We need a tracked hydraulic roof bolting rig for coal roadways. Our customers are mine development crews who still bolt with hand-held machines under bare roof. Their headings are 4.5 m wide and 3.5 m high. The rig has to bolt the roof right across and also the side walls, with two holes drilled at once. Each drill needs 20 kN of thrust, 300 N m at 400 rpm and 1.4 m of feed, and takes the mines' 22 mm hexagon steels with flushing water at up to 20 bar. The crew work up at the roof, each needing a place to stand that bears 180 kg with tools, and something has to hold 40 kN of loose roof over them meanwhile.

It's the 1.25 m class, measured over tracks and deck. The tightest door is 1.5 m, with everything folded. Aim for 10.8 t ready to run and no more than 80 kPa on the floor, which is soft and wet. It should travel at 12 m/min, climb 15 degrees and push loose rock aside. Power is one 45 kW motor on the mine's 1140 V supply (some mines have 660 V), and the rig carries 150 m of the 24 mm trailing cable itself. There's methane, so electrics must be flameproof to IEC 60079-1, group I, and the mine's gas alarm must cut the power.

We'd build 60 a year and want the works cost under €170,000. We're a normal mining equipment firm: machining, fabrication, presses, heat treatment and paint in house, with foundries, forges, moulders, and hydraulic and electrical suppliers nearby. Crews repair these underground with hand tools, so keep that in mind.

**Design reasoning**

## What the drills ask of the rig

The drills set the loads. Each pushes 20.3 kN, and a jack that steadies its mast against the rock adds 5.9 kN (3 MPa on a 50 mm bore), so 26.2 kN comes back into the boom. At full reach the drill line is 4.11 m ahead of the lift pin.

- Roof bolt: 26.2 × 4.11 = 108 kN m. About 1.06 t of head, mast, rods and operator adds some 38, giving 146 kN m of lift besides the boom's own weight.
- Wall bolt: 26.2 × 4.22 = 111 kN m sideways, about the swing pin.

## Layout inside 1.25 m

| Question | Chosen | Rejected |
|---|---|---|
| Two holes at once | two booms, a mast on each | both masts on one boom: 2 × 26.2 kN at 2.28 m gives over 400 MPa in its inner tube, which may bear 460 ÷ 1.5 = 307 |
| Boom steering | two cylinders from the deck, forming a tripod with the boom | a lift cylinder on a slewing post: all 146 kN m passes through the swing bearings |
| 1.6 m of feed | 800 mm cylinder, travel doubled by chain | single slide: rods of at least 1.8 m instead of 1,225 mm |
| Holding the roof | separate telescopic arm on the nose | pads on the booms: while they hold the roof, the drills cannot move to the next hole |
| Soft floor | tracks 350 mm wide | 250 mm: 93 kPa |

The drill lines lie inboard of their booms. With a boom straight ahead, its drill reaches 121 mm past the rig's centre line; swung 40° out under a 3.5 m roof, it reaches 2.69 m to the side.

## Two cylinders that lift and swing

Pushing together, the pair lifts the boom; working against each other, they swing it. With the boom level their lift lever is 0.41 m, so a roof bolt asks at least 355 kN of the two together. A 125/70 cylinder behind a 35 MPa counterbalance valve holds 430 kN pushing and 295 kN pulling.

For a wall bolt, level and straight ahead, the pair holds 430 × 0.24 + 295 × 0.148 = 147 kN m against 111. A 110 mm bore would hold 109 and fail. The price is that lift and swing share their strokes: both cannot be at their ends together, and the operator works two levers.

The boom turns on a steel knuckle with 70 mm pins in bronze. It stands between two 60 mm lugs, tied into a box on a 50 mm wall. An M24 on the upright pin draws both lugs together, so they share the lift.

## The telescope's weak section

A 160 × 120 tube slides 1,190 mm in a 200 × 160 tube. At full reach the mouth pads are 2.28 m behind the drill. A wall bolt plus the head's weight gives about 300 MPa in a 16 mm wall; a 10 mm wall would see over 400. The tube carries crew, so it must be S460: 460 ÷ 300 = 1.5 against yield, to be recalculated once the head is weighed. With the feed reset to 27 kN (last table), 32.9 × 2.28 = 75 kN m sideways gives 312 MPa before the head's weight, so the section must grow too. Bronze pads run from corner to corner, so the side walls take the load. They are still 415 mm apart at full stroke, and shims absorb the tubes' tolerance.

## Head, mast and spindle

A cylinder levels the head; thrust and mast weight ask about 19 kN m and it holds at least 20 over the whole lift. Its valve and barrel must go from 28 to 35 MPa, for 25 kN m and the usual 1.3 margin. The reset feed asks 23, so its bore must also be larger. Bought helical actuators roll and turn the mast. Roll sees 20.3 × 0.495 + 5.9 × 0.195 + 1.1 for weight = 12.3 kN m and holds 16.7. The turn actuator's output sees 20.3 × 0.36 + 5.9 × 0.06 = 7.7 kN m of overturning, 10.1 with the feed reset, which its supplier must confirm.

The feed cylinder gives 40.5 kN at 13 MPa, halved at the drill. Two leaf chains share that, 10 kN each against 44.5. The carriage runs on ground, chromed rods in greased bronze bushes with wipers. Taper roller bearings take the thrust, so the 160 mL orbital motor supplies only torque. Jaws under the head plate guide the steel and open for the bolt's nut.

Each head has two folding platforms. With 2 kN at the outer edge, the weakest section of a platform arm is the 35 mm left under the joist notch: 124 MPa with both arms sharing, 248 if one carries everything. At the rear corner, 348 mm beyond its arm, that arm can carry 3.8 kN: 467 MPa, over yield.

## Roof arm, tracks and power

Three nested tubes raise two roof bars to between 3.1 and 4.2 m at 19° of lean. The crossbeam rocks, so both bars bear alike.

Each track drive gives 8 kN m at a 0.24 m radius, 67 kN for the pair. A 15° climb asks about 47 kN: 30 for the slope and 17 for rolling.

The 130 mL pump delivers 192 L/min at 1,480 rpm. At 21 MPa that is 67 kW, so it needs a power limiter. Two drills at 300 N m and 400 rpm use 25 kW. At their full 350 N m and 500 rpm they use 37 kW before losses, and the limiter may slow them.

## Making sixty a year

The cost aim rules out patterns and dies for our own pieces. Plate, tube and bar suit 60 rigs, and a worn lug can be cut out and rewelded. It also keeps control to hand levers and hydraulic valves, without joint encoders.

| Pieces | Material | Process and what it asks |
|---|---|---|
| Frame, body, lugs, heads | S355 plate | cut and welded; flat outlines, pin bores reamed |
| Booms, arm, track beams | S355 hollow section, S460 for inner booms | sawn and drilled; straight cuts |
| Knuckles, gimbals | S355 bar | sawn, drilled and ground; plain blocks |
| Hoods, guards, blade | S355 plate | bent on the brake; open bends |
| Pivot pins | 42CrMo4 | turned, hardened, ground |
| Bushes; wear pads | phosphor bronze | turned; cut and ground |
| Mast rods | hardened shaft steel | ground and chromed |
| Spindle | 42CrMo4 | turned, broached, hardened, ground |
| Water swivel | stainless 304 | turned, port flat milled |
| Jaws | 450 HB wear steel | cut from plate |
| Starter case | S355 plate | welded, then flame paths ground |

Motor, pump, valves, cylinders, rotary actuators, track drives, rubber tracks and slip ring are bought.

## Hoses, cables and gas

The main hoses run in guards outside the booms and hang in slack loops at the slides, where a crew can replace them. The trailing cable feeds through the reel's slip ring to a flameproof starter. A relay holds the contactor only while the stop buttons and methane contact are closed; after a trip the motor waits for the start button.

## Building and servicing it

1. Weld the frame and smaller weldments, finish their bores and paint.
2. Fit legs, power pack, starter and reel, then pin on knuckles and gimbals.
3. Bolt on the track units, then pin on blade and roof arm.
4. Pin on the boom cylinders and booms, then heads and masts.
5. Lay hoses, fill, flush and test.

Two hand holes in the belly plate reach the track bolts and inner gimbal pins. Pins running in bronze have grease nipples.

## Check against the brief

| Target | Verdict |
|---|---|
| 4.5 × 3.5 m roof | to be tested: the drills reach 2.69 m each side in the open, but beside a wall the head needs room outboard of them, so corner bolts must lean; clearance to the roof arm is also open |
| Side walls | missed with a boom both high and swung far out, where a valve yields; retract or move the rig; a pilot valve must stop the feed before that one yields |
| 20 kN thrust | missed at the bit: 20.3 kN before friction, an estimated 15 after; the feed needs about 13 × 20 ÷ 15 = 17.3 MPa, set at the bit (13.5 kN per chain); boom, head and their valves must be rechecked for the 2 × 13.5 = 27 kN that gets through if friction drops |
| 300 N m at 400 rpm, both drills | motors rated 350 N m and 500 rpm, 25 kW at the spindles before losses; both at once not shown: the pump serves them at the feed's pressure, 128 L/min × 17.3 MPa = 37 kW, and losses and valve margin must be added |
| 1.4 m feed | met only with the jack at least 650 mm out; 1.6 m with it fully out |
| 22 mm steels | met: 22.5 mm socket |
| 20 bar water | seals rated 50 bar; life to be tested |
| 180 kg standing place | missed at the rear corner, where the arms must be deepened; to be tested elsewhere: the arms bear 2 kN at the edge, but the slotted 4 mm floor spans 0.38 m between them; the rail, 0.46 m above the floor, must rise to 1.1 m |
| 40 kN roof | missed near the bars' front ends, where the head yields at 32 kN m ÷ 1.37 m = 23 kN; a load spread over the bars is held at 19° lean, other leans to be tested; the tilt cylinder must hold over 40 × 1.37 = 55 kN m, and arm, lugs and pitch cylinder be recalculated |
| 1.25 m; 1.5 m door | width met: 1,250 mm over tracks and deck, 1,335 over the load rings; door not shown: folded masts and hoses to be measured in the model and tested |
| 10.8 t | missed: estimated 10 % over with oil, hoses and cable; would the buyer take 11.9 t? |
| 80 kPa | to be tested: 66 kPa on average at that higher mass, but more at the front with the booms out; a mass centre 0.1 m off the tracks' middle already passes 80, so it must be located |
| 12 m/min | met: 15 m/min |
| 15° climb | pull met; grip and stability to be tested |
| Pushing rock | blade fitted; to be tested |
| 45 kW, 1140 or 660 V | met: 45 kW motor for 660/1140 V, 80 A contactor |
| 150 m cable | met: 16 turns × 6 layers hold about 197 m; heating of the wound cable, at 39 A or more on 660 V, to be worked out |
| Flameproof, gas cut-off | circuit provided; certification to be tested |
| €170,000 | not costed; served by plate work, bought drives and hand levers; to be priced before release |
| Hand-tool repair | served by pins, bolts and outside hoses; to be tested |

Forward tipping with both drills at full reach is also to be tested. Their 52 kN acts 2.3 m ahead of the track idlers: 121 kN m, or 152 with the feed reset, to be summed with the roof load and set against the rig's weight and what the blade's cylinder holds. Lowering the blade puts a foot about 1 m ahead of the track idlers. The feeds must get no oil until it bears on the floor.

The model below has none of these changes yet; all six points hold up its release.

1. Size the roof head's cylinder and recheck the arm's pitch cylinder.
2. Change boom steel and levelling valves.
3. Add both feed cut-offs, then sum tipping.
4. Measure mast friction, reset the feed, enlarge the inner booms and levelling cylinders, and recheck boom and head.
5. Settle the mass and price the rig.
6. Deepen the platform arms and raise the rails.

design.py (build123d, millimetres) builds the pieces and their assembly, and ends with product, the parts list, where each made piece names the folder of its shop programs. Part 1 of 6:

FILE: design.py
"""Twin-boom crawler roof bolter, 1.25 m wide, 45 kW. +x is the rear; booms, heads and support have frames of their own, with +x forward."""

import functools
import math
import re
from collections import defaultdict, namedtuple

from build123d import *


# ---- Tracks
TRACK_Y, TRACK_W, WHEEL_Z, WHEEL_R = 450, 350, 285, 230
CARCASS, TREAD, POCKET_DEPTH, POCKET_W = 35, 20, 20, 30
SPROCKET_X, SPROCKET_TEETH, STRAIGHT_PITCHES, SPROCKET_T = 1230, 24, 40, 25
PITCH_R = WHEEL_R + POCKET_DEPTH / 2
TRACK_PITCH = 2 * math.pi * PITCH_R / SPROCKET_TEETH
WHEELBASE = STRAIGHT_PITCHES * TRACK_PITCH
IDLER_X = SPROCKET_X - WHEELBASE
BEAM_X, BEAM_L, BEAM_Z, BEAM_W, BEAM_H, BEAM_WALL = -1000, 1930, 300, 250, 200, 16
ROLLER_XS, ROLLER_R, ROLLER_BOLT_Y, WHEEL_W = (-840, -420, 0, 420, 840), 65, 80, 100
ROLLER_Z = WHEEL_Z - WHEEL_R + ROLLER_R
TENSIONER_X, TENSIONER_BOLT_Y, GREASE_VALVE_X, GREASE_WAY_D = -400, 60, -320, 90
PAD_XS, PAD_Z, PAD_H, PAD_T, PAD_BOLTS = (-700, 350), 390, 160, 60, [(x, z) for x in (-135, -45, 45, 135) for z in (-45, 45)]
HUB_D, HUB_PCD, DRIVE_PILOT, DRIVE_PCD, DRIVE_T = 250, 290, 200, 250, 40
SKIRT_X, SKIRT_Z, SKIRT_T, SPACER_T, GUARD_R = (-1275, 1030), (70, 430), 12, 40, 200
RING_XS, RING_Z = (-1040, 820), 310


# ---- Frame and rear body
HALF_W, DECK_Z, DECK_T, DECK_X = 625, 620, 25, (-1200, 1620)
DECK_SLOT_XS, RIB_XS, RIB_H = (-1110, -455, 250), (-915, 120), 50
NOSE_RIB_X, NOSE_RIB_H = -1225, 35
DECK_WAY_X, WALL_WAY, HOSE_WAY, SUPPLY_WAY, CONTROL_WAY = 1520, (385, 840), (1805, -145), (1545, -195), (925, -220)
SUCTION_AT, RETURN_AT, DRAIN_AT, BREATHER_AT, WATER_INLET, DIP_D, DIP_WALL, DIP_L = (2300, 320), (1960, 90), (2270, 130), (2400, 530), (1290, 720), 57, 4, 600
PORT_BOSS_H, TANK_END_L, SAE_BOLTS, SAE_T = 20, 60, [(x, y) for x in (-38.9, 38.9) for y in (-21.45, 21.45)], 25  # suction flanges SAE 2 in, ISO 6162-1
BOOM_WAY_X, WALL_GUSSET_Y, COVER_RING_T = 852, 80, 8
FRAME_Z, WEB_Y, WEB_T, CROSS_XS = 310, 255, 20, (-1190, -100, 900)
BELLY_T, BELLY_WINDOW = 10, (380, 300)  # a hand hole between each pair of track pads, for their bolts
UNDER_DECK = DECK_Z - DECK_T
NOSE_X, NOSE_GAP, LUG_T = -1610, 210, 25
WALL_X, WALL_T, WALL_TOP, FRONT_HALF_W = 800, 50, 1315, 590
WALL_FACE = WALL_X - WALL_T
BODY_TOP, TOP_T, BODY_END, FLOOR_Z, SHELL_T, PARTITION_X = 1150, 20, 2450, 475, 15, 1890
UNDER_TOP, ON_FLOOR = BODY_TOP - TOP_T, FLOOR_Z + SHELL_T
COVER_D, COVER_PCD, COVER_BOLTS, MANHOLE_D = 440, 400, 12, 350
FRONT_COVER, REAR_COVER = (1290, 875), (2150, 760)
RECESS_X, RECESS_Z, RECESS_W, RECESS_H, RECESS_DEPTH, STOP_XS = 935, 1010, 230, 170, 90, {-1: -50, 1: 40}
LEG_X, LEG_Y = 1765, 430
COOLER_FEET_Y = 250


# ---- Booms
ROOT_X, ROOT_Y, ROOT_Z, ROOT_PIN, KNUCKLE_BAR = 630, 374, 1183, 70, 150
Cross = namedtuple("Cross", "w h reach up end")  # a block on two pins: the level one lies reach ahead of the upright one and up above the middle
KNUCKLE, GIMBAL = Cross(KNUCKLE_BAR, 190, 110, 35, 60), Cross(120, 150, 95, 15, 55)
SWING_LUG_T, GIMBAL_LUG_T, GIMBAL_LUG_HALF, GIMBAL_RIB_Y = 60, 40, 62, 53
SWING_WEBS = {"Inner": (-20, -145, 45), "Outer": (27, 110, 30)}  # front edge behind the pin, outer face outboard of it, thickness
SWING_HOLLOW, SWING_HOLLOW_R = 42, 80  # in the outer web, for the cheek of the boom
GIMBAL_X, GIMBAL_YS = 665, {-1: ROOT_Y - 250, 1: ROOT_Y + 153}  # inboard and outboard of each boom
FLANGE_T, END_PLAY = 4.5, 0.5  # thrust flange of each bush, and the play beside it
THRUST = FLANGE_T + END_PLAY
FORK_Y = KNUCKLE_BAR / 2 + THRUST + LUG_T / 2
GIMBAL_Z = DECK_Z + GIMBAL_LUG_T + THRUST + GIMBAL.h / 2 + GIMBAL.up  # its lower lug lies on the deck
SWING, LIFT, RUN_OUT, MAST_ROLL, MAST_TURN = 12.5, {-1: 33.5, 1: 34}, {-1: 960, 1: 1050}, {-1: -90, 1: 0}, {-1: 12, 1: 0}
SWING_RANGE, LIFT_RANGE, ROLL_RANGE, TURN_RANGE = (-2, 40), (-10, 55), (-135, 135), (0, 180)
SHOW_TRAVEL = 30
UNDER_CROSSBEAM = -11  # lowered so far, a boom passes its mast below the crossbeam
Section = namedtuple("Section", "h w wall")
LARGE, MIDDLE, SMALL = Section(240, 200, 10), Section(200, 160, 10), Section(160, 120, 16)
BOOM, SLEEVE, SPREADER, TUBE_CORNER = SMALL, Section(160, 160, 10), Section(120, 120, 16), 24
OUTER_S, OUTER_L, INNER_S, INNER_L = 130, 1740, 255, 1780
TELESCOPE_PIN_S, TELESCOPE_ROD_BACK = 165, 70
TIP_AHEAD, TIP_DROP, LEVEL_LEVER = 240, 165, (-132, 72)
NOSE_LAP, BOOM_END_T = 150, 15
SADDLE_S, TRIPOD_DROP, SADDLE_PIN, SADDLE_R, BALL_D, BALL_W, BALL_EYE_R = 1390, 180, 60, 62, 92, 63, 75  # spherical bearing GEH 60 (ISO 12240-1 series G), which tilts 17 degrees
TRIPOD_Y = (MIDDLE.w + LUG_T) / 4
GUARD_SS, HOSE_GUARD, CLAMP_PAD_S = (560, SADDLE_S - 130, SADDLE_S + 230), (110, 58), SADDLE_S - 200  # the guard: clear width and height
PAD_L, PAD_THICK, PAD_BACK, PAD_SCREWS, PAD_DOWELS = 50, 7.8, 35, (-15, 15), (-30, 30)  # wear pads
PAD_WIDTHS = {"Narrow": 116, "Broad": 156}  # from corner to corner of the tubes, so that the side walls take the load
DOWEL_D, DOWEL_L, DOWEL_OUT = 12, 24, 8
SHIM_T = 2  # under each pad; 0 to 4 mm are laid in to suit the tubes


# ---- Heads and platforms (from the tip pin)
COLUMN_X, COLUMN_Z, COLUMN_GAP, COLUMN_T = (-250, 90), (-370, 760), 230, 15
CONSOLE_BACK, SHELF_Z, LEVEL_BASE = -625, 530, (-70, 470)
COLUMN_HALF = COLUMN_GAP / 2 + COLUMN_T
ROLL_Z, MAST_X, MAST_OFFSET, GAUGE_Z = 240, 645, 135, 460
ACTUATOR_L, ACTUATOR_PCD, OUTPUT_PCD = 320, 215, 140
ROLL_D, ROLL_FLANGE_D, ROLL_PCD, ROLL_OUTPUT_PCD, ROLL_PILOT, ROLL_BOLTS = 215, 290, 255, 180, 60, 12
ROLL_VALVE_UP = ROLL_D / 2 + 35
HINGE_Y, HINGE_Z, BEARER_XS, BEARER_T = 200, -400, (-230, 200), 20
PLATFORM_X, PLATFORM_L, PLATFORM_Y, PLATFORM_END_T, FLOOR_TOP, FLOOR_T, FLOOR_IN = -115, 890, (40, 420), 10, 19, 4, -55
RAIL_PIVOT, RAIL_H, RAIL_TAIL, RAIL_BAR, WASHER_T = (435.5, 40), 435, 80, 30, 2.5
BUFFER_AT, WATER_VALVE_AT = (20, -130), (48, -88)
BULKHEAD_L, OUTLET_AT, NUT_DEEP, HOSE_END_L = 38, (36, 45), 11, 48  # water fittings 12 S to ISO 8434-1
RAIL_LOCK, LATCH_AT = 65, (25, -45)  # index plungers: below the pivot of the rail, and from the hinge of the platform
PLUNGER_PIN, PLUNGER_THREAD, PLUNGER_TRAVEL, PLUNGER_GAP = 12, 33, 12, 0.5
VALVE_SECTION, VALVE_FOOT = 50, 20


# ---- Masts (x across, y away from the actuator, z along the drill)
ROD_D, FEED_ROD_D, JACK_ROD_L, ROD_L, ROD_X, JACK_Y, FEED_Y, SLIDE_Y, DRILL_Y = 40, 50, 1210, 1225, 100, 60, 140, 240, 360
SOCKET_H, SOCKET_W, ROD_BOLT = 30, 66, 24  # both ends of the feed and slide rods stand in sockets
BUSH_WALL, WIPER_W, SLIDE_BUSH_LS = 4, 4, {ROD_D: 30, FEED_ROD_D: 40}
MAST_HALF, BACK_T, CHEEK_T, NECK_Z, GUIDE_ZS, GUIDE_T, GUIDE_IN = 135, 25, 12, -50, (310, 540), 50, 40
MAST_GUARD_AT, RAM_PORT_AT = (90, 400), (97, 470)  # y and z on the cheek
FRAME_BOTTOM, END_T, HEAD_PLATE_Z = -590, 25, 755
LEAF_W, LEAF_D = 19.6, 12  # leaf chain BL444 (ISO 4347 LH0844), pitch 12.7, 44.5 kN: over its pins and its plates
PULLEY_ROOT, PULLEY_RIM, PULLEY_GROOVE, PULLEY_W, POST_W = 66, 82, 21, 29, 60  # the root is over five pitches
PULLEY_Y, PULLEY_UP, PULLEY_R = 225, 52, (PULLEY_ROOT + LEAF_D) / 2
CHAIN_X, ANCHOR_LUG_T, ANCHOR_HEAD, ANCHOR_NUT = (POST_W + PULLEY_W + 1) / 2, 20, 20, 8.4
ANCHOR_SHANK, DEAD_OUT, LIVE_OUT, DEAD_IN = 80, 45, 20, 40  # each chain can be drawn in by 36 at the mast and 11 at the carriage: over three pitches
CARRIAGE_Y = (SLIDE_Y - 35, SLIDE_Y + 42)
JAW_PIVOT, JAW_TAIL, JAW_T, JAW_BORE, JAW_OPEN, JAW_KNOB, JAW_PIN, NUT_WAY = (100, 190), 88, 15, 34, 11, 20, 10, 64  # the jaws open for an M24 nut in its driver
CARRIAGE_ZS, CARRIAGE_T, GUARD_H = (-460, -295), 40, 260
MOTOR_PILOT, MOTOR_PCD, MOTOR_SHAFT, MOTOR_KEY = 82.55, 106.4, 32, 10  # SAE A four-bolt flange, 32 mm keyed shaft
SPINDLE_D, SPINDLE_Z, BEARING_D, BEARING_W, BEARING_ZS = 50, (-25, 290), 80, 20, (25, 100)  # taper roller bearing 32010
CONE_SEAT, CUP_SEAT, NOSE_D = SPINDLE_D + 0.03, BEARING_D + 0.02, 45  # the cones are pressed on, the cups slide in
HOUSING_D, HOUSING_H, BEARING_SHIM_T, CAP_T, SWIVEL_H, SWIVEL_CAP_T, CAP_SPIGOT = 130, 129, 1, 16, 40, 8, 3
WATER_SEAL_D, WATER_SEAL_W, HEEL_BORE = 55, 7, NOSE_D + 0.4
PORT_FLAT, ADAPTOR_L = 61, 24  # the water port of the swivel, M16 x 1.5 to ISO 9974
HEX_AF, SOCKET_AF, MOUTH_D, MOUTH_DEPTH, HEX_DEPTH, CHIP_ROOM, STEEL_L = 22, 22.5, 26.2, 40, 34, 8, 1000  # 22 mm hexagon drill steel, ISO 723
SEAT_BORE, SEAT_SPIGOT, O_RING, O_RING_DEEP, DETENT_UP = 12, 10, (8, 2.5), 2, 18


# ---- Roof support (along the arm from its pivot; +z is the arm's rear side)
ARM_PIVOT, ARM_LEAN, ARM_RANGE, STAGE_OUT = (-1500, 735), 19, (-3, 65), 420
ARM_FOOT, ARM_OUTER_L, ARM_MID_S, ARM_MID_L, ARM_INNER_S, ARM_INNER_L, ARM_NECK = 130, 1125, 185, 1235, 330, 1560, 120
PITCH_BASE_X, PITCH_LUG_S, LIFT_LUG_S, LUG_H, TALL_LUG_H, LUG_GAP, RAM_LUG_T = 400, 660, 200, 70, 90, 60, 20
PITCH_LUG_FOOT = (-130, 260)  # along the arm from its pin
TILT_LUG_BACK, TILT_LEVER, CHEEK_WAY = 515, (-200, 20), (140, 65)
ARM_GUARD_SS, ARM_GUARD_BACK, ARM_PORT_BACK = (330, 1000), 430, 320
CROSS_AHEAD, CROSS_UP, SLEEVE_X, SLEEVE_L, SPREADER_L = 115, 285, 86, 1050, 1023
SLEEVE_END, SLEEVE_END_T, SLEEVE_CAP_T = 12, 15, 6
SLEEVE_BOLTS, SADDLE_T, SADDLE_HALF = [(s, y) for s in (-235, -50, 50, 235) for y in (-40, 40)], 40, 265
SADDLE_Z = CROSS_UP - LUG_T - SADDLE_T
ROCK_Z, ROCK, ROCK_BOSS_L, ROCK_WEB_X = 150, 10, 290, 95  # the crossbeam rocks sideways on a pin, so that both bars bear alike
ROCK_BUFFER, ROCK_BUFFER_Y, ROCK_SQUEEZE = 100, 165, 3  # two rubber buffers keep it level
BAR_Y, BAR_W, BAR_X, BAR_Z, BAR_T = 1356, 100, (-560, 1400), (-61, 100), 8
BAR_TIP = (15, 40)


# ---- Blade (from its pivot, +x forward)
BLADE_PIVOT, BLADE_RAM_Z, BLADE_LUG, BLADE_RANGE = (-1760, 270), 580, (300, 155), (-26, 3)
BLADE_EDGE, BLADE_SLOPE, BLADE_H, BLADE_HALF, WING_L, WING_ANGLE, BLADE_T = (582, -20), 44, 274, 345, 260, 10, 15
BLADE_RIB_T, BLADE_RIB_DEEP, BLADE_RIB_HALF, BLADE_RIB_OUT = 25, 90, 200, 220  # behind the blade: full depth to each side of the middle, and its reach along the wings


# ---- Power pack, starter, console, reel
MOTOR_AT, MOTOR_H, MOTOR_FEET_X, MOTOR_FEET_Y, MOTOR_FLANGE_PCD = (1850, 320, 1465), 225, (-149, -460), 178, 400  # IEC frame 225M, flange FF400
BELL_L, PUMP_PILOT, PUMP_PCD = 270, 152.4, 229  # SAE D four-bolt flange
SUCTION_DOWN = 140  # the inlet face of the pump, below its axis
STARTER_X, STARTER_Y, STARTER_W, STARTER_DEPTH, STARTER_H, CHAMBER_DEPTH, CHAMBER_H, CASE_T = 1215, 10, 370, 440, 430, 330, 125, 10
STARTER_SKID, DOOR_W, DOOR_H, DOOR_T, LID_FLANGE_T, LID_T, FACING = 40, 420, 470, 19.5, 24.5, 14.5, 0.5  # ground flame paths of IEC 60079-1, group I: 25 wide, 9 to a screw hole
GLAND_YS, GLAND_OUT, HINGE_OUT, HINGE_ZS = {-1: (-150, -260), 1: (-90, -190, -280)}, 20, 30, (70, 360)
DOOR_BOLTS = [(x, z) for x in (-190, 190) for z in (-215, -72, 72, 215)] + [(x, z) for x in (-63, 63) for z in (-215, 215)]
LID_BOLTS = [(x, y) for x in (-175, 0, 175) for y in (-155, 0, 155) if x or y]
BOARD_L, BOARD_W, BOARD_T, STANDOFF_H = 120, 80, 1.6, 12
BOARD_HOLES = [(x, y) for x in (-54, 54) for y in (-34, 34)]
GEAR_AT = {"Contactor": (-85, 120, 65), "Transformer": (85, 120, 55)}  # on the panel: x, z, half pitch of the feet
BOARD_AT, TERMINAL_Y, TERMINAL_XS = (85, 320), -33, {"supply": -42, "stops": -29, "gas": -16, "coil": 8, "lamp": 21, "start": 34}
HANDLE_AT, HANDLE_OUT = (-370, 320), 30
START_AT, ISOLATOR_FEET, ISOLATOR_SHAFT, HANDLE_SQUARE, HANDLE_BUSH = (-260, 70), 65, 20, 14, 40
CAM_Z, CAM_T, CAM_RS, CAM_ARC, CAM_SQUARE = 152, 8, (61, 73), (35, 105), 12  # the door interlock, on the inner end of the isolator's shaft
LINE_Z, SHROUD_SCREWS = 95, (-41, 41)  # the line terminals of the isolator
EARTH_AT, OUTER_EARTH_AT, EARTH_STUD_L, NUT_8, WASHER_8, LUG_PALM, LUG_L = (-30, 492), (-120, 60), 30, 6.8, 1.6, 2.5, 40
BOX_GLAND = (105, 422, -175)  # y, z and the x of its mouth
BOX_AT, BOX_FEET, FILTER_AT, FILTER_FEET, LAMP_AT = (1735, -395, 1260), 235, (1630, -110), 80, (882, 0)
CONSOLE_X, CONSOLE_Y, CONSOLE_W, CONSOLE_T = 2005, -365, 470, 6
CONSOLE_BOLTS = [(x, y) for x in (30, 210) for y in (-180, 180)]
CONSOLE_STEPS, CONSOLE_SHELVES = ((195, 655), (440, 335)), ((100, 370), (335, 75))
REEL_X, REEL_Z, REEL_Y, REEL_R, DRUM_R, REEL_T, RIM_BAR, SPOKES = 2960, 1095, (-300, 100), 432, 255, 8, 25, 5
REEL_RINGS, REEL_SHAFT_D, REEL_SHAFT_END = (240, 418), 60, 505
REEL_WEB_Y, HAND_HOLE, HUB_SCREW_PCD = -70, 360, 395  # the shaft ends open at a web inside the drum
SOCKET_Y, SOCKET_PAD, SOCKET_BOX_H, SOCKET_SCREWS = -180, (100, 150, 15), 80, [(x, y) for x in (-35, 35) for y in (-60, 60)]
TRAY_Y, TRAY_Z, TRAY_T, TRAY_H, TRAY_BEND, TRAY_END = (-345, 400), 625, 10, 225, 3130, 3340
STAND_Y, STAND_X, STAND_TOP, STAND_T = (200, 340), (-195, 145), 1595, 15
UNIT_BOLTS, SLIP_PCD, STAND_BOLTS = 143, 280, [(x, y) for x in (-150, 100) for y in (-35, 35)]  # flange bearing UCF212
CHAIN_PITCH, CHAIN_TEETH, REEL_MOTOR_UP, TAKE_UP = 19.05, (38, 13), 319, 8  # roller chain 12B-1: 60 pitches are taut at 319.6
MOTOR_PLATE_BOLTS, WHEEL_Y, REEL_BORE = [(x, y) for x in (-78, 78) for y in (-45, 45)], STAND_Y[1] - 45, 32
KEY_W, KEY_H, KEY_L, KEY_DEEP, KEY_SLIDE = 18, 11, 40, 7, 48  # DIN 6885; it is laid in beside the sprocket and pushed under it


# ---- Cylinders. Pinned: closed is pin to pin, eyes are the widths of base and rod eye. Flanged: closed is flange face to rod end. bar is what its valve section gives.
OIL_BAR, HOLD_BAR, BOOM_HOLD_BAR = 210, 280, 350  # of the pump, of the counterbalance and yield valves, and of those that bear the thrust of a drill
Ram = namedtuple("Ram", "bore rod tube stroke closed eyes neck bar pin clear", defaults=(None, 42, OIL_BAR, 40, 8))
TRIPOD_RAM = Ram(125, 70, 145, 535, 1280, (190, 36), 95, pin=ROOT_PIN, clear=70)  # the bore that holds a rib bolt at full feed
OUTER_TRIPOD_RAM = TRIPOD_RAM._replace(stroke=500)  # both strokes end before a barrel meets the boom
TELESCOPE_RAM = Ram(70, 50, 82, 1190, INNER_S + INNER_L - TELESCOPE_ROD_BACK - TELESCOPE_PIN_S, (139, 87), bar=170)
LEVEL_RAM = Ram(100, 50, 116, 175, 372, (229, 119))
PITCH_RAM = Ram(100, 45, 116, 820, 1290, (59, 59), 50)
LIFT_RAM = Ram(80, 50, 95, 600, 1130, (59, 59), 62, 110, clear=90)
EXTENSION_RAM = Ram(63, 45, 76, 600, 1530, (139, 87), bar=175)
TILT_RAM = Ram(100, 50, 116, 225, 455, (59, 159), 64)
BLADE_RAM = Ram(80, 45, 95, 150, 320, (159, 99), 40)
SPREAD_RAM = Ram(50, 32, 60, 775, SPREADER_L + 8)
JACK_RAM = Ram(50, 32, 60, 750, HEAD_PLATE_Z - GUIDE_ZS[1] - GUIDE_T / 2, bar=30)
FEED_RAM = Ram(63, 40, 76, 800, FRAME_BOTTOM + ROD_L - GUIDE_ZS[1] - GUIDE_T / 2, bar=130)
JAW_RAM = Ram(25, 14, 32, 40, 163, (9.8, 9.8), 20, 70, JAW_PIN + 0.1)
LEG_RAM = Ram(80, 56, 95, 480, 55)
RAM_FLANGE_T, MAST_RAM_BOLTS, LEG_RAM_BOLTS, LEG_FOOT_H = 20, 54, 75, 40
LEG_DOWN = FLOOR_Z - LEG_RAM.closed - LEG_FOOT_H


# ---- Pins, bushes and screws
PIN_PLAY, PIN_HEAD, PIN_LIP, BUSH_PRESS, BOSS_D, BIG_BUSH, ROOT_BUSH = 0.1, 8, 7, 0.05, 90, (50, 60, 76, 45), (ROOT_PIN, 80, 100, 55)  # bush: bore, seat, flange, length
PIN_SHORT, PULLEY_PIN, PULLEY_PLAY, GREASE_DEPTH, ROOT_GREASE_DEPTH = 0.2, 25, 0.03, 85, 103
FLAT_HEAD, FLAT_HEAD_T, FLAT_HEAD_SCREWS = 72, 4, [(-20, -20), (-20, 20)]  # of the pin inside the support arm
KINGPIN, KINGPIN_CAP_T, KINGPIN_TAP = "Pin 70x320", 20, 46  # an M24 draws both swing lugs together on it, so that they share the lift of the knuckle
KINGPIN_RECESS = (28, 20)  # across and deep: its nipple is sunk, so that the greaseway reaches past the upper bush
DRY_PINS = ("Pin 25x120", "Pin 60x200")  # they run in PTFE-lined bearings; all others are drilled for grease
WELD_FIT, GLAND_D = 0.1, 56
CLEAR = {4: 4.5, 6: 6.6, 8: 9, 10: 11, 12: 13.5, 16: 17.5, 20: 22, 24: 26}
PITCHES = {4: 0.7, 6: 1, 8: 1.25, 10: 1.5, 12: 1.75, 16: 2, 20: 2.5, 24: 3}
FINE = {10: 1, 16: 1.5, 20: 1.5, 32: 1.5, 33: 2}  # grease nipples to DIN 71412; ports to ISO 9974; plungers; cable entries to EN 60423
HEX_HEAD = {6: (10, 4), 8: (13, 5.3), 10: (16, 6.4), 12: (18, 7.5), 16: (24, 10), 20: (30, 12.5), 24: (36, 15)}
CAP_HEAD = {4: (7, 3), 6: (10, 5), 8: (13, 6), 10: (16, 8), 12: (18, 10), 16: (24, 14)}


# ---- Cables and hoses
MAINS_D, CORE_D, CONTROL_D, SUCTION_D, MAIN_HOSE_D, HOSE_D, TWIN_D, PILOT_D = 24, 8, 7, 60, 28, 22, 15, 8  # twin hose: its thickness
ARM_LOOP, BOOM_LOOP, JACK_LOOP = 450, 200, 400  # how far the slack stands out from the arm, beside a boom and down a mast
MAST_LOOP_OUT, MAST_LOOP_LOW, TURN_LOOP, TELESCOPE_LOOP = 320, {-1: -520, 1: -130}, 230, 250  # the slack for roll, turn and levelling: beside the head, down the mast, and back in the column
SPREAD_HOSE_DOWN = 36.5  # beside the barrel, inside the spreader
BEND_RATIO, SHEATH = 3.2, "#f0cc0c plastic"

S355, BRONZE, ALLOY, WEAR = "structural steel S355", "phosphor bronze", "alloy steel 42CrMo4", "wear steel 450 HB"
YELLOW, DARK, RED = "#f0cc0c paint", "#303032 paint", "#d41820 paint"
PIECES, SHAPES = {}, {}


# ---- The parts list
def listed(function, entry):
    name = re.sub(r" m(\d)", r" M\1", function.__name__[5:].replace("_", " ").capitalize())
    PIECES[name], SHAPES[name] = entry, functools.cache(function)
    return SHAPES[name]


def made(material=S355, finish=YELLOW, **more):
    return lambda function: listed(function, {"folder": function.__name__[5:], "material": material, "finish": finish, **more})


def bought(what, kg=None, finish=YELLOW, material="steel", **more):
    return lambda function: listed(function, {"bought": what, **({"grams": round(kg * 1000, 2), "finish": finish, "material": material} if kg else {}), **more})


def thread(d, start, end, male=False, pitches=PITCHES):
    return {"male": male, "d": d, "pitch": pitches[d], "from": list(start), "to": list(end)}


# ---- Features
def polar(r, degrees, centre=(0, 0)):
    return (centre[0] + r * math.cos(math.radians(degrees)), centre[1] + r * math.sin(math.radians(degrees)))


def circle_of(d, pcd, count, start=0, centre=(0, 0)):
    """Holes (x, y, d) on a bolt circle."""
    return [(*polar(pcd / 2, start + 360 * k / count, centre), d) for k in range(count)]


def box_of(x0, x1, y0, y1):
    return [(x0, y0), (x1, y0), (x1, y1), (x0, y1)]


def rect(w, h, r=0, x=0, y=0):
    return [(*p, r) for p in box_of(x - w / 2 + r, x + w / 2 - r, y - h / 2 + r, y + h / 2 - r)]


def oblong(x0, y0, x1, y1, w):
    return [(x0, y0, w / 2), (x1, y1, w / 2)]


def both_sides(half):
    """An outline from its half at y < 0, listed with x rising."""
    return half + [(p[0], -p[1], *p[2:]) for p in half[::-1]]


def contour(points):
    """A face drawn anticlockwise like a belt: (x, y) is a corner, (x, y, r) a round about that centre, hollow where r < 0."""
    points = [(*p, 0)[:3] for p in points]
    if len(points) == 1:
        return Face(Wire.make_circle(points[0][2], Plane((*points[0][:2], 0))))
    pairs = list(zip(points, points[1:] + points[:1]))
    normals = [math.degrees(math.atan2(b[1] - a[1], b[0] - a[0]) - math.acos((a[2] - b[2]) / math.dist(a[:2], b[:2]))) for a, b in pairs]
    edges = []
    for (a, b), before, after in zip(pairs, normals[-1:] + normals, normals):
        if a[2]:
            sweep = (after - before) % 360 if a[2] > 0 else -((before - after) % 360)
            edges.append(Edge.make_three_point_arc(*(polar(a[2], before + sweep * k / 2, a) for k in range(3))))
        edges.append(Edge.make_line(polar(a[2], after, a), polar(b[2], after, b)))
    return Face(Wire(edges))


def prism(outline, z0, z1, plane=Plane.XY):
    return Solid.extrude(plane.offset(z0) * contour(outline), plane.z_dir * (z1 - z0))


def rod(d, start, end):
    way = Vector(end) - Vector(start)
    return Solid.make_cylinder(d / 2, way.length, Plane(start, z_dir=way))


def block(x0, x1, y0, y1, z0, z1):
    return Solid.make_box(x1 - x0, y1 - y0, z1 - z0, Plane((x0, y0, z0)))


def drilled(d, start, end):
    """A blind hole with its drill's point; a tapped one is drilled three pitches deeper at the core size."""
    way, core, more = (Vector(end) - Vector(start)).normalized(), d - PITCHES.get(d, 0), 3 * PITCHES.get(d, 0)
    depth = math.dist(start, end)
    steps = [(d / 2, depth), (core / 2, depth), (core / 2, depth + more)] if more else [(d / 2, depth)]
    profile = Face(Wire.make_polygon([(r, 0, z) for r, z in [(0, 0), (d / 2, 0), *steps, (0, depth + more + 0.3 * core)]]))
    return Plane(start, z_dir=way) * Solid.revolve(profile, 360, Axis.Z)


def greaseway(start, way, depth):
    """A hole for a nipple, tapped M10 x 1 and drilled on at the core size."""
    start, way = Vector(start), Vector(way)
    return [rod(10, start, start + way * 8), drilled(10 - FINE[10], start, start + way * depth)]


def plate(t, outline, holes=(), windows=(), cuts=()):
    """A cut plate, t thick about z = 0, with holes (x, y, d) and windows."""
    with BuildPart() as part:
        with BuildSketch() as sketch:
            add(contour(outline))
            if openings := [[(x, y, d / 2)] for x, y, d in holes] + list(windows):
                add([contour(o) for o in openings], mode=Mode.SUBTRACT)
        extrude(sketch.sketch, amount=t / 2, both=True)
        if cuts:
            add(list(cuts), mode=Mode.SUBTRACT)
    return part.part


def folded(line, t, width, cuts=(), radius=None):
    """A bent sheet: its middle line in XY, width along z, inside radius 2 t."""
    middle, right, left = (radius or 2 * t) + t / 2, [], []
    ways = [(Vector(b) - Vector(a)).normalized() for a, b in zip(line, line[1:])]
    for k, p in enumerate(map(Vector, line)):
        a, b = ways[max(k - 1, 0)], ways[min(k, len(ways) - 1)]
        if k in (0, len(ways)):
            right.append((p.X + a.Y * t / 2, p.Y - a.X * t / 2))
            left.append((p.X - a.Y * t / 2, p.Y + a.X * t / 2))
            continue
        turn = math.copysign(1, a.cross(b).Z)
        centre = p + (b - a).normalized() * middle / math.sqrt((1 + a.dot(b)) / 2)
        right.append((centre.X, centre.Y, turn * middle + t / 2))
        left.append((centre.X, centre.Y, -turn * middle + t / 2))
    with BuildPart() as part:
        with BuildSketch() as sketch:
            add(contour(right + left[::-1]))
        extrude(sketch.sketch, amount=width / 2, both=True)
        if cuts:
            add(list(cuts), mode=Mode.SUBTRACT)
    return part.part


def sawn(h, w, length, wall=0, cuts=(), r=None):
    """A length of bar or hollow section from x = 0, w wide in y and h high in z."""
    r = r or 2 * wall
    with BuildPart() as part:
        with BuildSketch(Plane.YZ) as sketch:
            add(contour(rect(w, h, r)))
            if wall:
                add(contour(rect(w - 2 * wall, h - 2 * wall, r - wall)), mode=Mode.SUBTRACT)
        extrude(sketch.sketch, amount=length)
        if cuts:
            add(list(cuts), mode=Mode.SUBTRACT)
    return part.part


def turned(profile, cuts=(), extras=()):
    """A profile of (diameter, z) revolved about z."""
    with BuildPart() as part:
        with BuildSketch(Plane.XZ) as sketch:
            Polygon(*[(d / 2, z) for d, z in profile], align=None)
        revolve(sketch.sketch, axis=Axis.Z)
        if extras:
            add(list(extras))
        if cuts:
            add(list(cuts), mode=Mode.SUBTRACT)
    return part.part


def sleeve(bore, d, z0, z1, edge=1):
    """The profile of a ring with broken edges."""
    inside = [(bore + 2 * edge, z1), (bore, z1 - edge), (bore, z0 + edge), (bore + 2 * edge, z0)] if bore else [(0, z1), (0, z0)]
    return [(d - 2 * edge, z0), (d, z0 + edge), (d, z1 - edge), (d - 2 * edge, z1), *inside]


def unit(solids, cuts=()):
    """The outside of a bought unit."""
    with BuildPart() as part:
        add(list(solids))
        if cuts:
            add(list(cuts), mode=Mode.SUBTRACT)
    return part.part


def through(holes, z0, z1):
    return [rod(d, (x, y, z0), (x, y, z1)) for x, y, d in holes]


def hexagon(af):
    return [polar(af / math.sqrt(3), 60 * k) for k in range(6)]


def hex_bolt(d, length):
    af, high = HEX_HEAD[d]
    return unit([rod(d, (0, 0, -length), (0, 0, 0)), prism(hexagon(af), 0, high)])


def cap_screw(d, length):
    head, key = CAP_HEAD[d]
    return unit([rod(d, (0, 0, -length), (0, 0, 0)), rod(head, (0, 0, 0), (0, 0, d))], [prism(hexagon(key), 0.45 * d, d)])


def pin(d, grip):
    """A headed pivot pin, tapped for the screw that draws its head and its cap against the lugs, so that it turns only in the bushes. Grease leaves it between them."""
    shank, head, end = d - (PULLEY_PLAY if d == PULLEY_PIN else PIN_PLAY), d + 2 * PIN_LIP, PIN_SHORT * (d != PULLEY_PIN) - grip
    outlet, (screw, deep) = min(grip / 2, ROOT_GREASE_DEPTH if d == ROOT_PIN else GREASE_DEPTH), (ROD_BOLT, KINGPIN_TAP) if f"Pin {d}x{grip}" == KINGPIN else (12, 22)
    sunk = KINGPIN_RECESS[1] * (f"Pin {d}x{grip}" == KINGPIN)
    recess = [rod(KINGPIN_RECESS[0], (0, 0, PIN_HEAD), (0, 0, PIN_HEAD - sunk))] if sunk else []
    grease = [] if f"Pin {d}x{grip}" in DRY_PINS else [*recess, *greaseway((0, 0, PIN_HEAD - sunk), (0, 0, -1), PIN_HEAD + outlet + 5), rod(5, (0, 0, -sunk - outlet), (0, d, -sunk - outlet))]
    return turned([(0, end), (shank - 3, end), (shank, end + 1.5), (shank, 0), (head, 0), (head, PIN_HEAD - 1), (head - 2, PIN_HEAD), (0, PIN_HEAD)], [drilled(screw, (0, 0, end), (0, 0, end + deep)), *grease])


def shoulder_screw(length):
    """ISO 7379 with a 10 mm shoulder, which stands on z = 0."""
    return turned([(0, -13), (8, -13), (8, 0), (JAW_PIN, 0), (JAW_PIN, length), (16, length), (16, length + 7), (0, length + 7)], [prism(hexagon(5), length + 3, length + 7)])


def pin_cap(d, screw=12, t=PIN_HEAD):
    return turned(sleeve(CLEAR[screw], d + 2 * PIN_LIP, 0, t, 0.5))


def bush(bore, seat, flange, length):
    seat += BUSH_PRESS
    return turned([(bore + 1, -length), (seat - 2, -length), (seat, 1 - length), (seat, 0), (flange, 0), (flange, FLANGE_T), (bore + 2, FLANGE_T), (bore, FLANGE_T - 1), (bore, 0.5 - length)])


def slide_bush(d):
    """Grease comes in by the outer groove and the cross hole, and the inner groove spreads it round the rod."""
    bore, seat, end = d + 0.05, d + 2 * BUSH_WALL + BUSH_PRESS, SLIDE_BUSH_LS[d] / 2
    outside = both_sides([(seat - 1, -end), (seat, 0.5 - end), (seat, -3), (seat - 2, -3)])
    inside = both_sides([(bore + 1, -end), (bore, 0.5 - end), (bore, -2), (bore + 2, -2)])
    return turned(outside + inside[::-1], [rod(3, (0, -d, 0), (0, d, 0))])


def wiper(d):
    """Its case is flush with z = 0, and its lip stands out beyond."""
    lip, case = d - PIN_PLAY, d + 2 * BUSH_WALL
    return turned([(d + 1, -WIPER_W), (case, -WIPER_W), (case, 0), (d + 3, 0), (lip + 0.6, 2), (lip, 2), (d + 1, -1)])


def side_greaseway(x, y, way):
    """From the face of a block at x into the bore of a slide bush, tapped M10 x 1."""
    return rod(10, (x, y, 0), (x + way * (MAST_HALF - ROD_X), y, 0))


def boss(length):
    return turned(sleeve(BIG_BUSH[1], BOSS_D, -length / 2, length / 2))


def cross_block(c):
    """Each of its two bores takes two bushes, with a grease room between them."""
    seat, x = ROOT_BUSH[1], c.end + c.reach
    return sawn(c.h, c.w, x + c.end, cuts=[rod(seat, (c.end, 0, -c.h), (c.end, 0, c.h)), rod(seat, (x, -c.w, c.up), (x, c.w, c.up))])


def faces_of(section):
    """The four sides of a hollow section: outward way and half size."""
    return [(Vector(0, 0, s), section.h / 2) for s in (1, -1)] + [(Vector(0, s, 0), section.w / 2) for s in (1, -1)]


def pad_holes(section, s, d, offsets):
    """Holes through all four walls, side by side across each."""
    across = lambda way, offset: Vector(s, way.Z * offset, way.Y * offset)
    return [rod(d, across(way, offset) + way * (half - section.wall - 1), across(way, offset) + way * half) for way, half in faces_of(section) for offset in offsets]


def slide_tube(section, length, mouth=False, pins=(), cuts=()):
    """A tube of a telescope: screw holes for the pads in its mouth, pin holes across."""
    walls = pad_holes(section, length - PAD_BACK, CLEAR[8], PAD_SCREWS * mouth)
    return sawn(section.h, section.w, length, section.wall, [*walls, *(rod(40, (s, -section.w, 0), (s, section.w, 0)) for s in pins), *cuts], min(2 * section.wall, TUBE_CORNER))


def tail_frame(section):
    """A square-cornered frame, welded on the tail of a sliding tube, that backs its pads over their whole width."""
    frame = section._replace(wall=DOWEL_L - DOWEL_OUT)
    window = prism(rect(frame.w - 2 * frame.wall, frame.h - 2 * frame.wall, 12), 0, PAD_L, Plane.YZ)
    return sawn(frame.h, frame.w, PAD_L, cuts=[window, *pad_holes(frame, PAD_L / 2, DOWEL_D, PAD_DOWELS)])


def wear_pad(kind):
    return plate(PAD_THICK, rect(PAD_L, PAD_WIDTHS[kind], 5), [*((0, y, 8) for y in PAD_SCREWS), *((0, y, DOWEL_D + 0.2) for y in PAD_DOWELS)])


def pad_shim(kind):
    return plate(SHIM_T, rect(PAD_L, PAD_WIDTHS[kind], 5), [*((0, y, CLEAR[8]) for y in PAD_SCREWS), *((0, y, DOWEL_D + 0.5) for y in PAD_DOWELS)])


def eye(x, way, width, neck, stem):
    return [rod(70, (x, -width / 2, 0), (x, width / 2, 0)), rod(min(stem, width - 2, 66), (x, 0, 0), (x + way * (neck + 1), 0, 0))]


def ram_room(ram):
    """Where the piston's back lies when a pinned cylinder is closed, its length, and where the barrel ends."""
    front = ram.closed - ram.neck - ram.clear
    spare = front - ram.neck - ram.stroke
    gland, piston = min(70, round(spare * 0.45)), min(60, round(spare * 0.33))
    return front - gland - ram.stroke - piston, piston, front


def ram_tube(ram, start, back, piston, front):
    """A barrel from start to front, and the rooms of piston and rod."""
    solids = [rod(ram.tube, (start, 0, 0), (front, 0, 0))]
    return solids, [rod(ram.bore, (back, 0, 0), (back + piston + ram.stroke, 0, 0)), rod(ram.rod + 0.1, (back, 0, 0), (front + 1, 0, 0))]


def ram_barrel(ram, fork=0, ports=0, shoe=()):
    """ports is the side in z of the valve block, the front port and the pipe between them; shoe is the outline of a slide shoe on the gland."""
    back, piston, front = ram_room(ram)
    solids, rooms = ram_tube(ram, ram.neck, back, piston, front)
    wide, skin = ram.eyes[0] / 2, ram.tube / 2
    if fork:
        solids += [prism([(0, 0, 60), (ram.neck + 40, -60), (ram.neck + 40, 60)], -wide, wide, Plane.XZ), rod(ram.tube + 6, (front - 40, 0, 0), (front, 0, 0))]
        rooms.append(block(-skin, ram.neck, -fork / 2, fork / 2, -skin, skin))
    else:
        solids += eye(0, 1, 2 * wide, ram.neck, ram.tube)
    if shoe:
        solids.append(prism(shoe, front - 50, front, Plane.YZ))
    if ports:
        pipe = ports * (skin + 9)
        solids += [block(ram.neck + 50, ram.neck + 130, -25, 25, *sorted((0, ports * (skin + 30)))), rod(30, (front - 60, 0, 0), (front - 60, 0, ports * (skin + 18))), rod(12, (ram.neck + 100, 0, pipe), (front - 60, 0, pipe))]
    return unit(solids, [*rooms, rod(ram.pin, (0, -wide, 0), (0, wide, 0))])


def ram_rod(ram, ball=0):
    back, piston, _ = ram_room(ram)
    wide, end = ram.eyes[1] / 2, ram.closed
    solids = [rod(ram.bore - 0.1, (back, 0, 0), (back + piston, 0, 0)), rod(ram.rod, (back, 0, 0), (end - ram.neck, 0, 0))]
    if ball:
        return unit([*solids, prism([(end, 0, BALL_EYE_R), (end - ram.neck - 1, 30), (end - ram.neck - 1, -30)], -wide, wide, Plane.XZ)], [Pos(end, 0, 0) * Rot(90, 0, 0) * Solid.make_sphere(ball / 2 + 0.05)])
    return unit(solids + eye(end, -1, 2 * wide, ram.neck, ram.rod - 2), [rod(40, (end, -wide, 0), (end, wide, 0))])


def flanged_barrel(ram, bolts, d):
    """A barrel behind x = 0, with its flange in front."""
    solids, rooms = ram_tube(ram, -ram.stroke - 110, -ram.stroke - 90, 50, RAM_FLANGE_T)
    flange = prism([(0, 0, ram.tube / 2 + 3), (bolts, 0, 1.3 * d), (0, 0, ram.tube / 2 + 3), (-bolts, 0, 1.3 * d)], 0, RAM_FLANGE_T, Plane.YZ)
    return unit([*solids, flange], rooms + [rod(CLEAR[d], (0, y, 0), (RAM_FLANGE_T, y, 0)) for y in (-bolts, bolts)])


def plain_rod(ram, back):
    """Piston and rod, tapped M16 at its end."""
    return unit([rod(ram.bore - 0.1, (back, 0, 0), (back + 50, 0, 0)), rod(ram.rod, (back, 0, 0), (ram.closed, 0, 0))], [rod(16, (ram.closed - 35, 0, 0), (ram.closed, 0, 0))])


def ram_parts(ram, barrel_kg, rod_kg, what):
    """The parts-list entries of a cylinder's barrel and rod."""
    name = f"hydraulic cylinder {ram.bore}/{ram.rod} x {ram.stroke}, {OIL_BAR} bar, {what}"
    tapped = {} if ram.eyes else {"threads": [thread(16, (ram.closed, 0, 0), (ram.closed - 35, 0, 0))]}
    return dict(what=name, kg=barrel_kg), dict(what=name, kg=rod_kg, finish="chrome", **tapped)


def push(ram, annulus=False):
    return round(ram.bar / 10 * math.pi / 4 * (ram.bore**2 - annulus * ram.rod**2))


def holding(rated, bar=HOLD_BAR):
    """What a drive holds before its counterbalance or yield valve opens."""
    return round(rated * bar / OIL_BAR, -2)


def valve_feet(sections):
    return [(s * (sections * VALVE_SECTION / 2 + 45), y) for s in (-1, 1) for y in (-50, 50)]


def valve_bank(sections, level=False):
    """A sectional valve standing on z = 0: spool caps on both sides, upright or level levers toward +y, a foot at each end."""
    half = sections * VALVE_SECTION / 2
    solids = [block(-half - 60, half + 60, -70, 70, 0, VALVE_FOOT), block(-half - 28, half + 28, -62, 62, 0, 190)]
    for k in range(sections):
        x = -half + (k + 0.5) * VALVE_SECTION
        lever = [rod(10, (x, 80, 155), (x, 160, 155)), rod(26, (x, 145, 155), (x, 180, 155))] if level else [rod(10, (x, 80, 155), (x, 80, 215))]
        solids += [block(x - 21, x + 21, -72, 72, 10, 200), *(rod(30, (x, -88, z), (x, 88, z)) for z in (45, 100, 155)), *lever]
    return unit(solids, through([(x, y, CLEAR[10]) for x, y in valve_feet(sections)], 0, VALVE_FOOT))


def footed(half, *solids, cuts=()):
    """A unit on a foot 5 thick with two M6 holes."""
    return unit([block(-25, 25, -half - 10, half + 10, 0, 5), *solids], [*through([(0, y, CLEAR[6]) for y in (-half, half)], 0, 5), *cuts])


def chain_r(teeth):
    return CHAIN_PITCH / 2 / math.sin(math.pi / teeth)


def chain_wheel(teeth, bore, hub, cuts=()):
    r = chain_r(teeth)
    tips = [polar(r + rise, 360 * (k + f) / teeth) for k in range(teeth) for f, rise in ((-0.2, -7), (-0.06, 6), (0.06, 6), (0.2, -7))]
    return unit([prism(tips, -5.5, 5.5), rod(2 * r - 16, (0, 0, -9), (0, 0, 9)), rod(hub, (0, 0, 0), (0, 0, 35))], [rod(bore, (0, 0, -10), (0, 0, 40)), rod(8, (0, 0, 24), (0, hub, 24)), *cuts])


# ---- Main frame
@made()
def make_deck():
    front, rear = DECK_X
    half = [(front - 130, -130), (front - 120, -250, -120), (front, -HALF_W), (rear, -HALF_W)]
    cooler = [(FRONT_COVER[0] + x, y, 12) for x in (-100, 100) for y in (-COOLER_FEET_Y, COOLER_FEET_Y)]
    return plate(DECK_T, both_sides(half), [*cooler, *((GIMBAL_X, s * y, 88) for s in (-1, 1) for y in GIMBAL_YS.values())], [rect(100, 270, 20, x) for x in (*DECK_SLOT_XS, DECK_WAY_X)])


@made()
def make_frame_web():
    outline = [(DECK_X[0], FRAME_Z), (1000, FRAME_Z), (1080, 480), (DECK_X[1], 480), (DECK_X[1], UNDER_DECK), (DECK_X[0], UNDER_DECK)]
    return plate(WEB_T, outline, [(x + dx, PAD_Z + dz, CLEAR[20]) for x in PAD_XS for dx, dz in PAD_BOLTS])


@made()
def make_frame_cross():
    return plate(WEB_T, rect(2 * WEB_Y - WEB_T, UNDER_DECK - FRAME_Z), windows=[rect(150, 120, 40)])


@made()
def make_frame_belly():  # closes the frame to a box
    return plate(BELLY_T, box_of(CROSS_XS[0], CROSS_XS[-1], -WEB_Y, WEB_Y), windows=[rect(*BELLY_WINDOW, 80, x) for x in PAD_XS])


@made()
def make_deck_rib():
    return plate(20, [(5 - HALF_W, 0), (HALF_W - 5, 0), (HALF_W - 5, 10), (HALF_W - 110, RIB_H), (110 - HALF_W, RIB_H), (5 - HALF_W, 10)])


@made()
def make_nose_rib():
    return plate(20, [(-100, 0), (100, 0), (100, 10), (65, NOSE_RIB_H), (-65, NOSE_RIB_H), (-100, 10)])


@made()
def make_nose_cheek():
    back, step = CROSS_XS[0] - WEB_T / 2, DECK_X[0] - 135
    return plate(LUG_T, [(NOSE_X, 190), (-1480, 190), (back, FRAME_Z), (back, UNDER_DECK), (step, UNDER_DECK), (step - 20, 640), (*ARM_PIVOT, 70), (NOSE_X, DECK_Z)], [(*ARM_PIVOT, 50)])


@made()
def make_nose_plate():
    return plate(LUG_T, rect(300, 430, 10), windows=[rect(70, 70, 20, 0, -20)])


@made()
def make_blade_bracket():
    back, rise = NOSE_X - LUG_T - BLADE_PIVOT[0], BLADE_RAM_Z - BLADE_PIVOT[1]
    return plate(LUG_T, [(0, 0, 65), (back, -65), (back, rise + 25), (0, rise, 60)], [(0, 0, 50), (0, rise, 40)])


@made()
def make_bracket_tie():
    return plate(15, rect(60, 2 * FORK_Y - LUG_T))


@made()
def make_ram_lug():
    return plate(RAM_LUG_T, [(-70, -LUG_H), (70, -LUG_H), (0, 0, 42)], [(0, 0, 40)])


@made()
def make_tall_ram_lug():
    return plate(RAM_LUG_T, [(-70, -TALL_LUG_H), (70, -TALL_LUG_H), (0, 0, 42)], [(0, 0, 40)])


# ---- Rear body
@made()
def make_front_wall():
    w, h, low, (y, z) = FRONT_HALF_W, WALL_TOP - DECK_Z, BODY_TOP - DECK_Z, WALL_WAY
    return plate(WALL_T, [(-w, 0), (w, 0), (w, h), (140, h), (110, low), (-110, low), (-140, h), (-w, h)], windows=[rect(110, 130, 40, s * y, z - DECK_Z) for s in (-1, 1)])

@made()
def make_swing_lug():
    back, inner, outer = WALL_FACE - ROOT_X, *SWING_WEBS.values()
    return plate(SWING_LUG_T, [(0, 0, 75), (inner[0] - 5, inner[1]), (back, inner[1]), (back, outer[1]), (outer[0] - 5, outer[1])], [(0, 0, ROOT_PIN)])


def swing_web(kind, cuts=()):
    """Two webs make one box of the upper and the lower lug."""
    front, _, t = SWING_WEBS[kind]
    return plate(t, box_of(front, WALL_FACE - ROOT_X, -KNUCKLE.h / 2 - THRUST, KNUCKLE.h / 2 + THRUST), cuts=cuts)


@made()
def make_inner_swing_web():
    return swing_web("Inner")


@made()
def make_outer_swing_web():
    return swing_web("Outer", through([(SWING_HOLLOW - SWING_HOLLOW_R, KNUCKLE.up, 2 * SWING_HOLLOW_R)], -LUG_T, LUG_T))


@made()
def make_gimbal_lug():
    back, half = WALL_FACE - GIMBAL_X, GIMBAL_LUG_HALF
    return plate(GIMBAL_LUG_T, [(30 - half, half - 30, 30), (30 - half, 30 - half, 30), (back, -half), (back, half)], [(0, 0, ROOT_PIN)])


@made()
def make_gimbal_rib():  # on the upper lug, on both sides of the pin
    back = WALL_FACE - GIMBAL_X
    return plate(15, [(-32, 0), (back, 0), (back, 100), (back - 15, 100), (-32, 15)])


@made()
def make_root_gusset():  # from the outer face of a web to the wall
    return plate(20, [(0, 0), (0, 100), (-115, 70), (-115, 60), (SWING_HOLLOW + 8 + ROOT_X - WALL_FACE, 0)])


@made()
def make_wall_gusset():
    high = WALL_TOP - BODY_TOP - 5
    return plate(20, [(0, 0), (170, 0), (170, 15), (15, high), (0, high)])


@made()
def make_wall_rib():  # behind each inboard gimbal
    return plate(20, [(0, DECK_Z), (150, DECK_Z), (150, GIMBAL_Z + 100), (60, UNDER_TOP), (0, UNDER_TOP)])


@made()
def make_root_rib():  # behind each swing bracket, under its inboard wall gusset
    return plate(20, [(0, DECK_Z), (80, DECK_Z), (220, UNDER_TOP - 150), (220, UNDER_TOP), (0, UNDER_TOP)], [(144, UNDER_TOP - 77, 44)])


@made()
def make_recess_ledge():
    return plate(10, box_of(WALL_X, RECESS_X + RECESS_W / 2, -HALF_W, -FRONT_HALF_W))


@made()
def make_lashing_lug():
    return plate(20, [(-45, 0), (0, -30, 28), (45, 0)], [(0, -30, 26)])


def body_side(x0, x1, z0, cover=None, windows=()):
    holes = [(*cover, MANHOLE_D), *circle_of(10, COVER_PCD, COVER_BOLTS, 15, cover)] if cover else []
    return plate(SHELL_T, box_of(x0, x1, z0, UNDER_TOP), holes, windows)


@made()
def make_left_front_side():
    return body_side(WALL_X, DECK_X[1], DECK_Z, FRONT_COVER, [rect(RECESS_W, RECESS_H, 8, RECESS_X, RECESS_Z)])


@made()
def make_right_front_side():
    return plate(SHELL_T, box_of(WALL_X, DECK_X[1], DECK_Z, UNDER_TOP), [(*WATER_INLET, 20)])


@made()
def make_left_tank_side():
    return body_side(DECK_X[1], BODY_END, ON_FLOOR, REAR_COVER)


@made()
def make_right_tank_side():
    return body_side(DECK_X[1], BODY_END, ON_FLOOR)


@made()
def make_bulkhead():
    return plate(20, rect(2 * (HALF_W - SHELL_T), UNDER_TOP - ON_FLOOR), windows=[rect(500, 220, 60, 0, 130)])


@made()
def make_tank_wall():
    return plate(20, rect(2 * (HALF_W - SHELL_T), UNDER_TOP - ON_FLOOR))


@made()
def make_body_floor():
    legs = [h for y in (-LEG_Y, LEG_Y) for h in [(LEG_X, y, LEG_RAM.tube + 1), (LEG_X, y - LEG_RAM_BOLTS, 12), (LEG_X, y + LEG_RAM_BOLTS, 12)]]
    return plate(SHELL_T, box_of(DECK_X[1], BODY_END, -HALF_W, HALF_W), [*legs, (2300, 0, 20)])


@made()
def make_body_top():
    outline = both_sides([(WALL_X, -FRONT_HALF_W), (DECK_X[1], -FRONT_HALF_W), (DECK_X[1], -HALF_W), (BODY_END, -HALF_W)])
    filter_feet = [(FILTER_AT[0] + x, FILTER_AT[1], 12) for x in (-FILTER_FEET, FILTER_FEET)]
    ports = [(*BREATHER_AT, 20), *((*at, DIP_D + WELD_FIT) for at in (SUCTION_AT, RETURN_AT, DRAIN_AT))]
    ways = [rect(80, 70, 25, *SUPPLY_WAY), rect(130, 330, 20, *HOSE_WAY), rect(50, 60, 20, *CONTROL_WAY), rect(70, 90, 20, *LAMP_AT), *(rect(84, 130, 15, BOOM_WAY_X, y) for y in (-ROOT_Y, ROOT_Y))]
    return plate(TOP_T, outline, filter_feet + ports + [(CONSOLE_X + x, CONSOLE_Y + y, 12) for x, y in CONSOLE_BOLTS], ways)


@made()
def make_dip_pipe():
    return turned(box_of(DIP_D - 2 * DIP_WALL, DIP_D, -DIP_L, 0))


@made()
def make_port_boss():  # on the return and the drain pipe, tapped M33 x 2
    spigot = DIP_D - 2 * DIP_WALL - 0.2
    return turned([(33, -8), (spigot, -8), (spigot, 0), (70, 0), (70, PORT_BOSS_H - 2), (66, PORT_BOSS_H), (33, PORT_BOSS_H)])


SAE_FLANGE = rect(104, 90, 14)


@bought("weld-on flange SAE 2 in, ISO 6162-1, tapped M12", 1.3, threads=[thread(12, (x, y, SAE_T), (x, y, 0)) for x, y in SAE_BOLTS])
def make_suction_flange():
    return unit([prism(SAE_FLANGE, 0, SAE_T)], through([(0, 0, 50), *((x, y, 12) for x, y in SAE_BOLTS)], 0, SAE_T))


SUCTION_L = MOTOR_AT[2] - SUCTION_DOWN - BODY_TOP - SAE_T


@bought("suction hose DN50 x 150, NBR with wire helix, both ends flanged SAE 2 in with O-rings", 2, "black rubber")
def make_suction_hose():  # it carries oil
    solids = [rod(SUCTION_D, (0, 0, 0), (0, 0, SUCTION_L)), prism(SAE_FLANGE, 0, 16), prism(SAE_FLANGE, SUCTION_L - 16, SUCTION_L)]
    return unit(solids, through([(0, 0, 50), *((x, y, CLEAR[12]) for x, y in SAE_BOLTS)], 0, SUCTION_L))


def tank_hose_end(hose_d):
    """Stud, hexagon and crimped ferrule."""
    return unit([rod(33, (0, 0, -18), (0, 0, 0)), prism(hexagon(41), 0, 14), rod(hose_d + 6, (0, 0, 0), (0, 0, TANK_END_L))], [rod(0.6 * hose_d, (0, 0, -18), (0, 0, TANK_END_L))])


TANK_STUD = [thread(33, (0, 0, 0), (0, 0, -18), True, FINE)]


@bought("crimped hose end DN19, swivelling stud M33 x 2 with soft seal", 0.4, "zinc steel", threads=TANK_STUD)
def make_return_hose_end():
    return tank_hose_end(MAIN_HOSE_D)


@bought("crimped hose end DN10, swivelling stud M33 x 2 with soft seal", 0.3, "zinc steel", threads=TANK_STUD)
def make_drain_hose_end():
    return tank_hose_end(TWIN_D)


@made()
def make_stop_recess():
    w, h, depth = RECESS_W + 30, RECESS_H / 2 + 5, RECESS_DEPTH + 5
    return folded([(0, -h), (depth, -h), (depth, h), (0, h)], 10, w, [rod(20, (depth - 6, 10, z), (depth + 6, 10, z)) for z in STOP_XS.values()])


@made()
def make_round_cover():
    return plate(10, [(0, 0, COVER_D / 2)], circle_of(CLEAR[10], COVER_PCD, COVER_BOLTS, 15))


@made()
def make_cover_ring():  # welded oil-tight behind the tapped holes of the manhole
    return plate(COVER_RING_T, [(0, 0, COVER_D / 2)], [(0, 0, MANHOLE_D + 10)])


@made("rubber NBR", "black rubber")
def make_cover_gasket():
    return plate(2, [(0, 0, COVER_D / 2 - 2)], [(0, 0, MANHOLE_D), *circle_of(CLEAR[10], COVER_PCD, COVER_BOLTS, 15)])


@made()
def make_leg_foot():
    return turned([(28, 0), (166, 0), (170, 2), (170, 18), (90, LEG_FOOT_H), (CLEAR[16], LEG_FOOT_H), (CLEAR[16], 20), (28, 20)])


# ---- Track units
@made(finish=DARK)
def make_track_beam():
    top, low = BEAM_H / 2, BEAM_H / 2 - BEAM_WALL
    rollers = [(x - BEAM_X, y, 16) for x in ROLLER_XS for y in (-ROLLER_BOLT_Y, ROLLER_BOLT_Y)]
    tensioner = [(TENSIONER_X - BEAM_X, y, CLEAR[16]) for y in (-TENSIONER_BOLT_Y, TENSIONER_BOLT_Y)]
    grease_way = rod(GREASE_WAY_D, (GREASE_VALVE_X - BEAM_X, -BEAM_W, 0), (GREASE_VALVE_X - BEAM_X, BEAM_W, 0))
    return sawn(BEAM_H, BEAM_W, BEAM_L, BEAM_WALL, [*through(rollers, -top, -low), *through(tensioner, low, top), grease_way], TUBE_CORNER)


@made(finish=DARK)
def make_track_pad():
    return sawn(PAD_H, PAD_T, 360, cuts=[drilled(20, (180 + x, -PAD_T / 2, z), (180 + x, 5, z)) for x, z in PAD_BOLTS])


@made(finish=DARK)
def make_drive_plate():
    return plate(DRIVE_T, [(-460, -80), (0, -40, 170), (0, 40, 170), (-460, 110)], [(0, 0, DRIVE_PILOT + 0.2), *circle_of(CLEAR[16], DRIVE_PCD, 8, 22.5)])


@made(finish=DARK)
def make_drive_gusset():  # carries the top and the bottom of the track beam on to the motor's flange
    return plate(BEAM_WALL, [(0, 0), (165, 0), (165, 8), (25, 115), (0, 115)])


@made(finish=DARK)
def make_track_skid():
    high = WHEEL_Z + WHEEL_R - BEAM_Z - BEAM_H / 2 - 0.5
    return plate(LUG_T, [(-800, 0), (800, 0), (700, high - 40, 40), (-700, high - 40, 40)])


@made(finish=DARK)
def make_skirt_spacer():
    return sawn(100, SPACER_T, 200, cuts=[rod(20, (40, -SPACER_T / 2, 0), (40, SPACER_T / 2, 0))])


@made(finish=DARK)
def make_track_skirt():
    return plate(SKIRT_T, box_of(*SKIRT_X, *SKIRT_Z), [(x, RING_Z, CLEAR[20]) for x in RING_XS])


@made(finish=DARK)
def make_idler_guard():
    return plate(SKIRT_T, [(0, 0, GUARD_R)])


@made(finish=DARK)
def make_sprocket_guard():
    tail = SKIRT_X[1] - SPROCKET_X - 40
    return plate(SKIRT_T, [(0, 0, GUARD_R), (tail, 130), (tail, -130)])
